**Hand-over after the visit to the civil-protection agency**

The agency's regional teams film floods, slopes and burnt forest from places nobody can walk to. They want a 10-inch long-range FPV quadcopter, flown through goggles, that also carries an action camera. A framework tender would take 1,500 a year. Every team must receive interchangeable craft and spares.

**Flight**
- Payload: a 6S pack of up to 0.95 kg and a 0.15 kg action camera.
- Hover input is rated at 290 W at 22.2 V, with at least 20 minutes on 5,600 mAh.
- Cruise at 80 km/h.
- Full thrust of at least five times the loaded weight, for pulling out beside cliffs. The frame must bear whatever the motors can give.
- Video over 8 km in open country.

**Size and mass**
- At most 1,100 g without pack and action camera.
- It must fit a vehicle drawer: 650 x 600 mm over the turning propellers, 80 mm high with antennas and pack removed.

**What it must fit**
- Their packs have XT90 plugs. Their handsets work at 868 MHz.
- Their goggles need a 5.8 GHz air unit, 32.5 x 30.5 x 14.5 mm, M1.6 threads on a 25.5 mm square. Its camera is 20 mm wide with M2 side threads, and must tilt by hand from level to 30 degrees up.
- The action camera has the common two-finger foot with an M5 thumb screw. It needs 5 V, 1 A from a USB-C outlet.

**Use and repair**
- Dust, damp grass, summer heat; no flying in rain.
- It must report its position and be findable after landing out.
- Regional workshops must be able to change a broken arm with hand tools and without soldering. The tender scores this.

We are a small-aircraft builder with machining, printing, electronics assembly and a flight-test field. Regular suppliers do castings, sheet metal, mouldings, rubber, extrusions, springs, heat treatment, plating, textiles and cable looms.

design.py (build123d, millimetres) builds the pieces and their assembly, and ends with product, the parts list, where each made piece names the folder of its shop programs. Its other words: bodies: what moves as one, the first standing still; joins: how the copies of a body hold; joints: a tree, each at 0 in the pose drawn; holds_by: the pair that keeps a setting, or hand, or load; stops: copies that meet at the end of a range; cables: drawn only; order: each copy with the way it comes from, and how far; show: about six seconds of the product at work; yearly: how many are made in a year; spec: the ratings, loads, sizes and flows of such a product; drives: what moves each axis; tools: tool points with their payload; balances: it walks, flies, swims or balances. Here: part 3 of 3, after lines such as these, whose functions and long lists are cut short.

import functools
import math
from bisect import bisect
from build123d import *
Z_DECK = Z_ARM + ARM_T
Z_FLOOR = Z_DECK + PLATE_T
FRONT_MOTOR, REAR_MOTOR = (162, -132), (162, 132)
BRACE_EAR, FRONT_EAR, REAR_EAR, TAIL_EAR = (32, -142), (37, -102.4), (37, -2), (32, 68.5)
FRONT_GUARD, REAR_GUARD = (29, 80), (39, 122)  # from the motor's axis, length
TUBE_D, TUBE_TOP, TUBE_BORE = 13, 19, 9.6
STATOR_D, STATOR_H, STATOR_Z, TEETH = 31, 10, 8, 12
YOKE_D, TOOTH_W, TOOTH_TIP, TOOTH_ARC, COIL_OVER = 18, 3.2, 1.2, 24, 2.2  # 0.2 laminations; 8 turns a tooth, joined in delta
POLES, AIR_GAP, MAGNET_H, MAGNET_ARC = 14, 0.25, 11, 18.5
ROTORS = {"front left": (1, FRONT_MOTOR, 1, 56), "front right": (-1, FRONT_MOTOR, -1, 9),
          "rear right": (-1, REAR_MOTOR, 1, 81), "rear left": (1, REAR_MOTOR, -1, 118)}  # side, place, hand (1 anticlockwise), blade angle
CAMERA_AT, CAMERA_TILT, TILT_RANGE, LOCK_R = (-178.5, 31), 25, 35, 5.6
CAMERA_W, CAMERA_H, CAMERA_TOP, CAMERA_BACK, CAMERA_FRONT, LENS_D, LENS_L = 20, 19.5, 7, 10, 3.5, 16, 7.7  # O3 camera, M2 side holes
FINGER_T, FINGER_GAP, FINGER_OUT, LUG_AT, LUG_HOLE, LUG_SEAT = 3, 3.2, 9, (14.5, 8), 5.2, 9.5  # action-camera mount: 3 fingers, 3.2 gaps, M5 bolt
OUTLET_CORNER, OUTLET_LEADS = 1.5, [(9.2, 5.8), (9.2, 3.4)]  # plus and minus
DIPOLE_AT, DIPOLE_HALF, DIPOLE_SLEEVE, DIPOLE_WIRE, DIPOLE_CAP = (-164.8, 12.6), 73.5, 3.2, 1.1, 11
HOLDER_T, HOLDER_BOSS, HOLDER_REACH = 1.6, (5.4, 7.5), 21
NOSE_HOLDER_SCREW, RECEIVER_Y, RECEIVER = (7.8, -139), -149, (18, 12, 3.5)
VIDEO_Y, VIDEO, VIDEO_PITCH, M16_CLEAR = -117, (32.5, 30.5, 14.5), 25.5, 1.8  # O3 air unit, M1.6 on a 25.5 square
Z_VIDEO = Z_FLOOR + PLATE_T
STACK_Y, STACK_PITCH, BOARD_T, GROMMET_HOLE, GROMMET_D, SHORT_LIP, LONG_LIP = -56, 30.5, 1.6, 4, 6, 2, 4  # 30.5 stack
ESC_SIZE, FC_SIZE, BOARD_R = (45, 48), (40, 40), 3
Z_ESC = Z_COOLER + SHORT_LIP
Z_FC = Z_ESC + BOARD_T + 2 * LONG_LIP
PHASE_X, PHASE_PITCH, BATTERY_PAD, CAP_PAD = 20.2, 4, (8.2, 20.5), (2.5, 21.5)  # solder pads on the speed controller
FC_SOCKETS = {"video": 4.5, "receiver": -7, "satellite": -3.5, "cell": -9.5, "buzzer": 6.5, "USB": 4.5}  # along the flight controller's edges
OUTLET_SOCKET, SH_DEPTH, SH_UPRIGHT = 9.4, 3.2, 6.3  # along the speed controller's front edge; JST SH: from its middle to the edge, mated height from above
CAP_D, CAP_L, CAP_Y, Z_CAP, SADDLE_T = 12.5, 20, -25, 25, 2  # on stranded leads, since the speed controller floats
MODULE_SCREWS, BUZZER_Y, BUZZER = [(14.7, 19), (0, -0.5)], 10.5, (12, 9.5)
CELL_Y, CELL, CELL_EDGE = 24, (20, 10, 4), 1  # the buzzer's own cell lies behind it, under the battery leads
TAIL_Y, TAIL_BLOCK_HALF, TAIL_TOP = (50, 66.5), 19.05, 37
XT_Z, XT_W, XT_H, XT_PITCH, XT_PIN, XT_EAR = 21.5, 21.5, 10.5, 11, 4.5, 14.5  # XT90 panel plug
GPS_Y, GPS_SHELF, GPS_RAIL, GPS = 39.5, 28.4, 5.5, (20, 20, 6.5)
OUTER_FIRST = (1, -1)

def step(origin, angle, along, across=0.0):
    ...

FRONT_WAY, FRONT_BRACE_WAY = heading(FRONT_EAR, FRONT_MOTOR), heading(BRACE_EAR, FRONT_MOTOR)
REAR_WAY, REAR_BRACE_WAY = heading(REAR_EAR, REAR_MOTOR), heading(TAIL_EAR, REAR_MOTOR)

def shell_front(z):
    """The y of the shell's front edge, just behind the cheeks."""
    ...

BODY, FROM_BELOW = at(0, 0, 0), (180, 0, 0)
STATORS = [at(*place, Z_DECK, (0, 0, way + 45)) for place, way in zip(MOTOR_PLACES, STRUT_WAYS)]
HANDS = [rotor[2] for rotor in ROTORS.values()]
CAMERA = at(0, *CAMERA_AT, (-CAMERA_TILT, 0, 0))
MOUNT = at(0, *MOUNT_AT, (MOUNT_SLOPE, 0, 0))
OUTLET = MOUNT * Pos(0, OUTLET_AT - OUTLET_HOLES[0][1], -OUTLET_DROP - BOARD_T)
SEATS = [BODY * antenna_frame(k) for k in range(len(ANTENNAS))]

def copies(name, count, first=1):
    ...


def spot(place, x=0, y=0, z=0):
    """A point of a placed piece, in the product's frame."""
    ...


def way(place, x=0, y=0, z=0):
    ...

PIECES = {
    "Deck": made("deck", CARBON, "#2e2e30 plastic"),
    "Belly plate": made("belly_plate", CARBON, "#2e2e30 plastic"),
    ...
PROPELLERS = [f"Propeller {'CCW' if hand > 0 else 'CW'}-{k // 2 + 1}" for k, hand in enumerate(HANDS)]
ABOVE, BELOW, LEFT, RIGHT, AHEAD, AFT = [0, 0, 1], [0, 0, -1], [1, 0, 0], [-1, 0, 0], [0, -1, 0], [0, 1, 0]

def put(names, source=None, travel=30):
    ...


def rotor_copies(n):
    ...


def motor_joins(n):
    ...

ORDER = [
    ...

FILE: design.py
    {"group": "mount", "steps": [put("Action camera mount-1"), put("Mount nut-1", RIGHT), put(copies("Nose post", 2), LEFT), put("@outlet", way(MOUNT, z=-1)), put(copies("Outlet screw", 2), way(MOUNT, z=-1))]},
    put("@mount", ABOVE), put(copies("Post screw", 2), LEFT), put(copies("Post screw", 2, 3), RIGHT),
    put("Shell-1", [0, shell_front(1) - shell_front(0), 1], 70), put(["Shell screw-1", "Shell screw-3"], LEFT), put(["Shell screw-2", "Shell screw-4"], RIGHT),
    *(put([f"Antenna plug-{n}", f"Video antenna-{n}"], way(seat, z=1), 60) for n, seat in enumerate(SEATS, 1)),
    put("Battery pad-1", BELOW), put(PROPELLERS, ABOVE), put(copies("Propeller nut", 4), ABOVE),
]

# Rails, all from the 6S pack (22.2 V, 25.2 V full) through the XT90 plug. As on any craft of its kind the motors have neither switch nor fuse:
# the radio disarms and the plug isolates. One shunt measures the pack's current, by which the flight controller holds the throttle back;
# no motor's own current is measured, but its processor stops it when it stalls and cuts back when it is hot.
#   battery, 63 A at the motors' rating, 90 A in a climb, 220 A for a second: two 12 AWG leads to the speed controller, with clamp diode and capacitor;
#     three 18 AWG phase wires to each motor, 25 A rated and 55 A peak, position from back-EMF
#   battery, 0.7 A: eight-way harness to the flight controller (with current signal, telemetry and four motor signals)
#   battery, 0.4 A, fused at the speed controller: three-way plug to the outlet board, whose own converter gives the USB-C outlet 5 V, 1.5 A
#   12 V, 1 A from the flight controller's first converter: video unit (six-way, UART 3)
#   5 V, 0.5 A from its second: satellite module (five-way, UART 2), receiver (four-way, UART 1), buzzer (two-way, switched low side);
#     this converter and the USB port feed the rail through a diode each, so that USB alone never powers the battery rail
#   3.7 V from the buzzer's cell (two-way), charged from that rail: when the rail fails, a circuit apart from the processor steps it up to 5 V for the buzzer
#   8 V and 3.3 V, 0.1 A on the speed controller: gate drivers and their processors
#   3.3 V, 0.3 A on the flight controller: processor, gyroscope, barometer
#   video unit: micro-coax to the camera, two pigtails to the antenna sockets; receiver: coax to the T antenna
# Signal leads end in JST SH plugs, whose housings aren't drawn, and the tinned ends of power wires turn down into plated holes
WIRE_D = 2.2
FRONT_BEND, REAR_BEND = ((28.3, -92.5), 6.9, (270, 240, 210, 180)), ((31, -22), 9.5, (120, 150, 180))  # through the shell's notches: centre, inner radius, angles
PHASE_LANE = 19.35  # the innermost wire's way past the grommets


def cable(d, finish, points, last_body="frame"):
    """Through airframe points, each with the direction from its neighbours; long runs lie straight."""
    through = []
    for k, p in enumerate(points):
        here, before, after = Vector(p), Vector(points[max(k - 1, 0)]), Vector(points[min(k + 1, len(points) - 1)])
        direction = sum((v * v.length ** 0.5 if v.length > 50 else v.normalized() for v in (here - before, after - here) if v.length), Vector()).normalized()
        through.append([last_body if k == len(points) - 1 else "frame", spot(BODY, *p), [round(v, 3) for v in direction]])
    return {"d": d, "finish": finish, "through": through}


def loom(colours, *stations):
    """Wires side by side at the plugs' 1 mm pitch; a station is a point and the way in which the row lies there."""
    colours = colours.split()
    return [cable(0.85, f"{colour} plastic", [tuple(Vector(p) + Vector(row) * (k - (len(colours) - 1) / 2)) for p, row in stations]) for k, colour in enumerate(colours)]


def phase_wire(k, lane):
    """From motor k along its strut, over the deck's ear and up onto the speed controller; lane 0 lies outermost in the shell."""
    side, motor, _, _ = list(ROTORS.values())[k]
    front = motor == FRONT_MOTOR
    fore, angle, ear_at = (-1, FRONT_WAY, FRONT_EAR) if front else (1, REAR_WAY, REAR_EAR)
    across, low, floor = fore * (lane - 1) * (WIRE_D + 0.05), Z_DECK + WIRE_D / 2 + 0.1, Z_FLOOR + WIRE_D / 2 + 0.1
    ear_run, (start, length) = math.dist(motor, ear_at), FRONT_GUARD if front else REAR_GUARD
    on_strut = lambda run, z, shift=0: (*step(motor, angle, -run, across + shift), z)
    x, top, crest = PHASE_LANE + (2 - lane) * (WIRE_D + 0.05), Z_ESC + BOARD_T + WIRE_D / 2, 0.8 if lane else -0.6  # the outer wire runs beside the board
    pad_y, edge = STACK_Y + fore * (lane + 0.5) * PHASE_PITCH, STACK_Y + fore * ESC_SIZE[1] / 2
    points = [on_strut(11.5, Z_DECK + STATOR_Z - COIL_OVER - 0.6), on_strut(17, Z_DECK + 2.4), on_strut(start - 4, low), on_strut(start, low), on_strut(start + length, low),
              on_strut(ear_run - 8, Z_FLOOR + 0.9), on_strut(ear_run, floor + 0.5, -front)]
    centre, radius, angles = FRONT_BEND if front else REAR_BEND
    bend = [step(centre, a, radius + lane * (WIRE_D + 0.05)) for a in angles]
    rise = [(bend[-1][0] + 0.2, edge - 9, floor + 0.9)] if front else []  # from under the shell bridge
    points += [*((*p, floor if front else floor + 0.5 * n) for n, p in enumerate(bend)), *rise, ((x + bend[-1][0]) / 2, edge + fore * 4.3, (floor + top) / 2 + 0.5 + crest),
               (x, edge - fore * 2, top + crest), (x, pad_y + fore * 7.5, top + crest / 2), ((2 * x + PHASE_X) / 3, pad_y + fore * 2.6, top), (PHASE_X, pad_y, top)]
    return cable(WIRE_D, "black rubber", [(side * px, py, pz) for px, py, pz in points])


def battery_lead(side):
    z, (x, y) = Z_ESC + BOARD_T + 2.25, BATTERY_PAD
    points = [(XT_PITCH / 2, TAIL_Y[0] - 7, XT_Z), (XT_PITCH / 2, 38, XT_Z), (9, 20, z + 0.8), (10.3, 4, z + 0.5), (10.3, -18, z + 0.3), (x + 0.4, -30, z), (x, STACK_Y + y, z)]
    return cable(4.5, "red rubber" if side > 0 else "black rubber", [(side * px, py, pz) for px, py, pz in points])


def capacitor_lead(side):
    x, y = side * CAP_PAD[0], STACK_Y + CAP_PAD[1]
    return cable(1.5, "red rubber" if side > 0 else "black rubber", [(x, CAP_Y, Z_CAP), (x, CAP_Y - 3, Z_CAP + 0.3), (x, y + 3, Z_CAP - 0.2), (x, y, Z_ESC + BOARD_T + 0.7)])

def on_body(place, x=0, y=0, z=0):
    return spot(BODY.inverse() * place, x, y, z)


ESC_TOP, FC_TOP, FC_EDGE, VIDEO_REAR = Z_ESC + BOARD_T + 1.5, Z_FC + BOARD_T + 1.5, FC_SIZE[1] / 2, VIDEO_Y + VIDEO[1] / 2
VIDEO_PLUGS, UPRIGHT_X, UPRIGHT_TOP, ESC_FRONT = Z_VIDEO + 11, FC_EDGE - SH_DEPTH, Z_FC + BOARD_T + SH_UPRIGHT, STACK_Y - ESC_SIZE[1] / 2
VIDEO_SOCKET, RECEIVER_SOCKET = STACK_Y + FC_SOCKETS["video"] + 0.5, STACK_Y + FC_SOCKETS["receiver"]
OUTLET_PADS = [Vector(on_body(OUTLET, *lead, BOARD_T + 0.5)) for lead in OUTLET_LEADS]
CABLES = [
    *(phase_wire(k, lane) for k in range(4) for lane in range(3)), *(lead(side) for lead in (battery_lead, capacitor_lead) for side in OUTER_FIRST),
    *loom("red black white grey yellow green blue orange", *((p, LEFT) for p in [(0, ESC_FRONT + 2, ESC_TOP), (0, ESC_FRONT - 2, ESC_TOP), (0, ESC_FRONT - 6.8, (ESC_TOP + FC_TOP) / 2), (0, ESC_FRONT - 2, FC_TOP),
                                                                                (0, STACK_Y - FC_EDGE + 1, FC_TOP)])),
    *loom("red black white grey brown", ((UPRIGHT_X, VIDEO_SOCKET, UPRIGHT_TOP), AHEAD), ((UPRIGHT_X, VIDEO_SOCKET, UPRIGHT_TOP + 2), AHEAD), ((16, -52.5, 43.5), [-0.6, -0.7, -0.5]), ((13, -58, 46.5), [-0.9, -0.3, -0.3]), ((11.3, -66, 45.5), RIGHT),
          ((11, -78, 42), RIGHT), ((11, -92, 30.5), RIGHT), ((11, VIDEO_REAR + 3.5, VIDEO_PLUGS), RIGHT), ((11, VIDEO_REAR, VIDEO_PLUGS), RIGHT)),
    *loom("black red white yellow", ((-UPRIGHT_X, RECEIVER_SOCKET, UPRIGHT_TOP), AFT), ((-UPRIGHT_X, RECEIVER_SOCKET, UPRIGHT_TOP + 1.5), AFT), ((-17, -64.6, 42.6), [0, 0.7, 0.7]), ((-17.5, -68.5, 44), ABOVE),
          ((-18.7, -78, 41.5), ABOVE), ((-20.5, -100, 30), ABOVE), ((-18.4, -124, 25), ABOVE), ((-17.2, -132, 24.5), ABOVE), ((-12, -135, 24.5), ABOVE), ((-4.5, -135.5, 24.3), ABOVE),
          ((-1.3, -139, 21), [-0.7, -0.6, 0.4]), ((-1, RECEIVER_Y + RECEIVER[1] / 2, 17.5), RIGHT)),
    *loom("black red white yellow", *((p, RIGHT) for p in [(FC_SOCKETS["satellite"] + 0.5, STACK_Y + FC_EDGE - 1, FC_TOP), (-3, -28, FC_TOP), (-2.6, 0, 32.3), (-3, 20, 31.6), (-3, GPS_Y - GPS[1] / 2, 31.3)])),
    *loom("black red", *((p, RIGHT) for p in [(FC_SOCKETS["buzzer"], STACK_Y + FC_EDGE - 1, FC_TOP), (6, -28, FC_TOP), (3.5, -9, 32.3), (2.2, -2.4, 29.3), (0.5, 1.5, 24), (0, BUZZER_Y - BUZZER[0] / 2, 23)])),
    *loom("black red", *((p, RIGHT) for p in [(FC_SOCKETS["cell"], STACK_Y + FC_EDGE - 1, FC_TOP), (-9.5, -28, FC_TOP), (-13.5, 2, 31), (-15.5, 14, 27.5)]),
          ((-14.5, CELL_Y, 20.5), [-0.7, 0.7, 0]), ((-CELL[0] / 2, CELL_Y, Z_FLOOR + HOLDER_T + CELL[2] / 2), AFT)),
    *loom("red black", ((OUTLET_SOCKET, ESC_FRONT + 2, ESC_TOP), [2, 0, 0]), ((OUTLET_SOCKET, ESC_FRONT - 2.5, ESC_TOP), [2, 0, 0]), ((12, -87, 24.8), [0.8, 0.6, 0]), ((16.5, -92, 30), LEFT), ((17, -98, 38), LEFT),
          ((14.5, -106, 44.5), LEFT), ((10, -115, 48), [0.6, -0.3, 0.8]), (tuple((OUTLET_PADS[0] + OUTLET_PADS[1]) / 2), tuple(OUTLET_PADS[1] - OUTLET_PADS[0]))),
    cable(1.2, "black plastic", [(0, VIDEO_Y - VIDEO[1] / 2, VIDEO_PLUGS), (0.5, -137, VIDEO_PLUGS + 0.5), (4, -144, 34), (5, -152, 34.5), (2, -158.5, 26.5), on_body(CAMERA, 0, CAMERA_BACK + 4, -3), on_body(CAMERA, 0, CAMERA_BACK, -3)], "camera"),
    cable(1.2, "black plastic", [(-2, VIDEO_REAR, VIDEO_PLUGS), (-2, -98.5, 28.3), (-1, -95, 33), (0, -92.5, 37.8), on_body(SEATS[0], z=-14), on_body(SEATS[0], z=-10)]),
    cable(1.2, "black plastic", [(-11, VIDEO_REAR, VIDEO_PLUGS), (-11, -97, 28.3), (-10.5, -85, 36), (-8, -70, 38.5), (-3, -40, 37.5), (0, -22, 34.5), on_body(SEATS[1], z=-15), on_body(SEATS[1], z=-10)]),
    cable(1.1, "black plastic", [(0, RECEIVER_Y - RECEIVER[1] / 2, 17.3), (0, -160.5, 17), (0, DIPOLE_AT[0] + 0.7, DIPOLE_AT[1] + DIPOLE_SLEEVE / 2)]),
]

THREADLOCKED = [
    *((screw_copy, f"Motor base-{k // 4 + 1}") for k, screw_copy in enumerate(copies("Motor screw", 16))), *zip(copies("Shaft screw", 4), copies("Motor shaft", 4)),
    *zip([*copies("Arm screw", 10), *copies("Root screw", 2), *copies("Tray screw", 2), *copies("Tail screw", 2)], copies("Press nut", 16)),
    *zip(copies("Bridge screw", 2), 2 * ["Shell bridge-1"]), *zip([*copies("Foot screw", 2), *copies("Cheek screw", 2)], 2 * ["Left cheek-1", "Right cheek-1"]),
    *zip(copies("Post screw", 4), 2 * copies("Nose post", 2)), *zip(copies("Stack screw", 4), 4 * ["Controller heat sink-1"]), ("Mast screw-1", "Shell bridge-1"),
    *zip(copies("Camera screw", 4), 4 * ["Camera-1"]), *zip(copies("Video screw", 8), 8 * ["Video unit-1"]),
]
PACK_Y = 30  # the pack's middle, set aft against the weight of the nose
THRUST = 39  # newtons from one propeller at 55 A and 15,400 rpm
SPIN = lambda turns, fast=(): {name: hand * 360 * turns * (1.5 if name in fast else 1) for name, hand in zip(ROTORS, HANDS)}

product = {
    "name": "10-inch long-range FPV quadcopter",
    "yearly": 1500,
    "pieces": PIECES,
    "bodies": {"frame": ["Deck-1"], **{f"{name} rotor": rotor_copies(n) for n, name in enumerate(ROTORS, 1)}, "camera": ["Camera-1", "Camera lens-1", *copies("Camera screw", 4), *copies("Camera sleeve", 4)]},
    "joins": [
        *(j for n in range(1, 5) for j in motor_joins(n)),
        *([n, "Deck-1", "press"] for n in copies("Press nut", 16)),
        *([n, "Action camera mount-1", "press"] for n in (*copies("Nose post", 2), "Mount nut-1")),
        *([i, "Tail holder-1", "press"] for i in copies("Threaded insert", 2)),  # knurled and set hot
        *([*pair, "glue"] for pair in THREADLOCKED),  # medium threadlocker, which a key undoes
        # adhesive backing, foam tape and dabs of silicone adhesive
        ["Battery pad-1", "Belly plate-1", "glue"], ["Receiver-1", "Antenna holder-1", "glue"], ["Control antenna-1", "Antenna holder-1", "glue"],
        ["Satellite module-1", "Tail holder-1", "glue"], ["Buzzer-1", "Module holder-1", "glue"], ["Buzzer cell-1", "Module holder-1", "glue"], ["Capacitor-1", "Module holder-1", "glue"],
        ["Gap pad-1", "Controller heat sink-1", "glue"], ["USB receptacle-1", "Outlet board-1", "solder"],
    ],
    "joints": [
        *({"name": name, "type": "hinge", "on": "frame", "moves": f"{name} rotor", "at": spot(place, z=STATOR_Z), "axis": ABOVE} for name, place in zip(ROTORS, STATORS)),
        {"name": "camera tilt", "type": "hinge", "on": "frame", "moves": "camera", "at": spot(CAMERA), "axis": RIGHT, "range": [-CAMERA_TILT, TILT_RANGE - CAMERA_TILT],
         "holds_by": ["Camera-1", "Camera insert-1"]},
    ],
    "stops": [{"joint": "camera tilt", "at": end, "between": ["Camera sleeve-2", "Camera insert-1"]} for end in (-CAMERA_TILT, TILT_RANGE - CAMERA_TILT)],
    # 0.0106 N m an ampere: 25 A rated, 55 A peak less losses; unloaded, 900 rpm a volt on 22.2 V
    "drives": [{"joint": name, "by": [f"Stator core-{n}", f"Magnet-{POLES * n}"], "rated": 0.26, "peak": 0.55, "speed": 900 * 22.2 * 6, "brake": False} for n, name in enumerate(ROTORS, 1)],
    # The pack lies on the pad, but hangs in two straps that pass between belly plate and deck; neither pack nor straps are drawn
    "tools": [{"on": "Action camera mount-1", "at": spot(MOUNT, 0, *LUG_AT), "payload_kg": 0.15}, {"on": "Battery pad-1", "at": [0, PACK_Y, 0], "payload_kg": 0.95}],
    "balances": True,
    "cables": CABLES,
    "order": ORDER,
    "show": [
        {"move": {"camera tilt": -CAMERA_TILT}, "seconds": 0.7},
        {"move": {"camera tilt": TILT_RANGE - CAMERA_TILT}, "seconds": 0.8},
        {"move": SPIN(1), "seconds": 1.2},
        {"move": SPIN(5), "seconds": 1.6, "steady": True},
        {"move": SPIN(9, ("rear left", "rear right")), "seconds": 1.8, "steady": True},
    ],
    "spec": {"grams": 1060, "volts": 22.2, "watts": 290,  # in the hover
             "loads": [{"on": f"Motor base-{n}", "newtons": THRUST, "way": ABOVE, "at": spot(place, z=TUBE_TOP)} for n, place in enumerate(STATORS, 1)]},
}
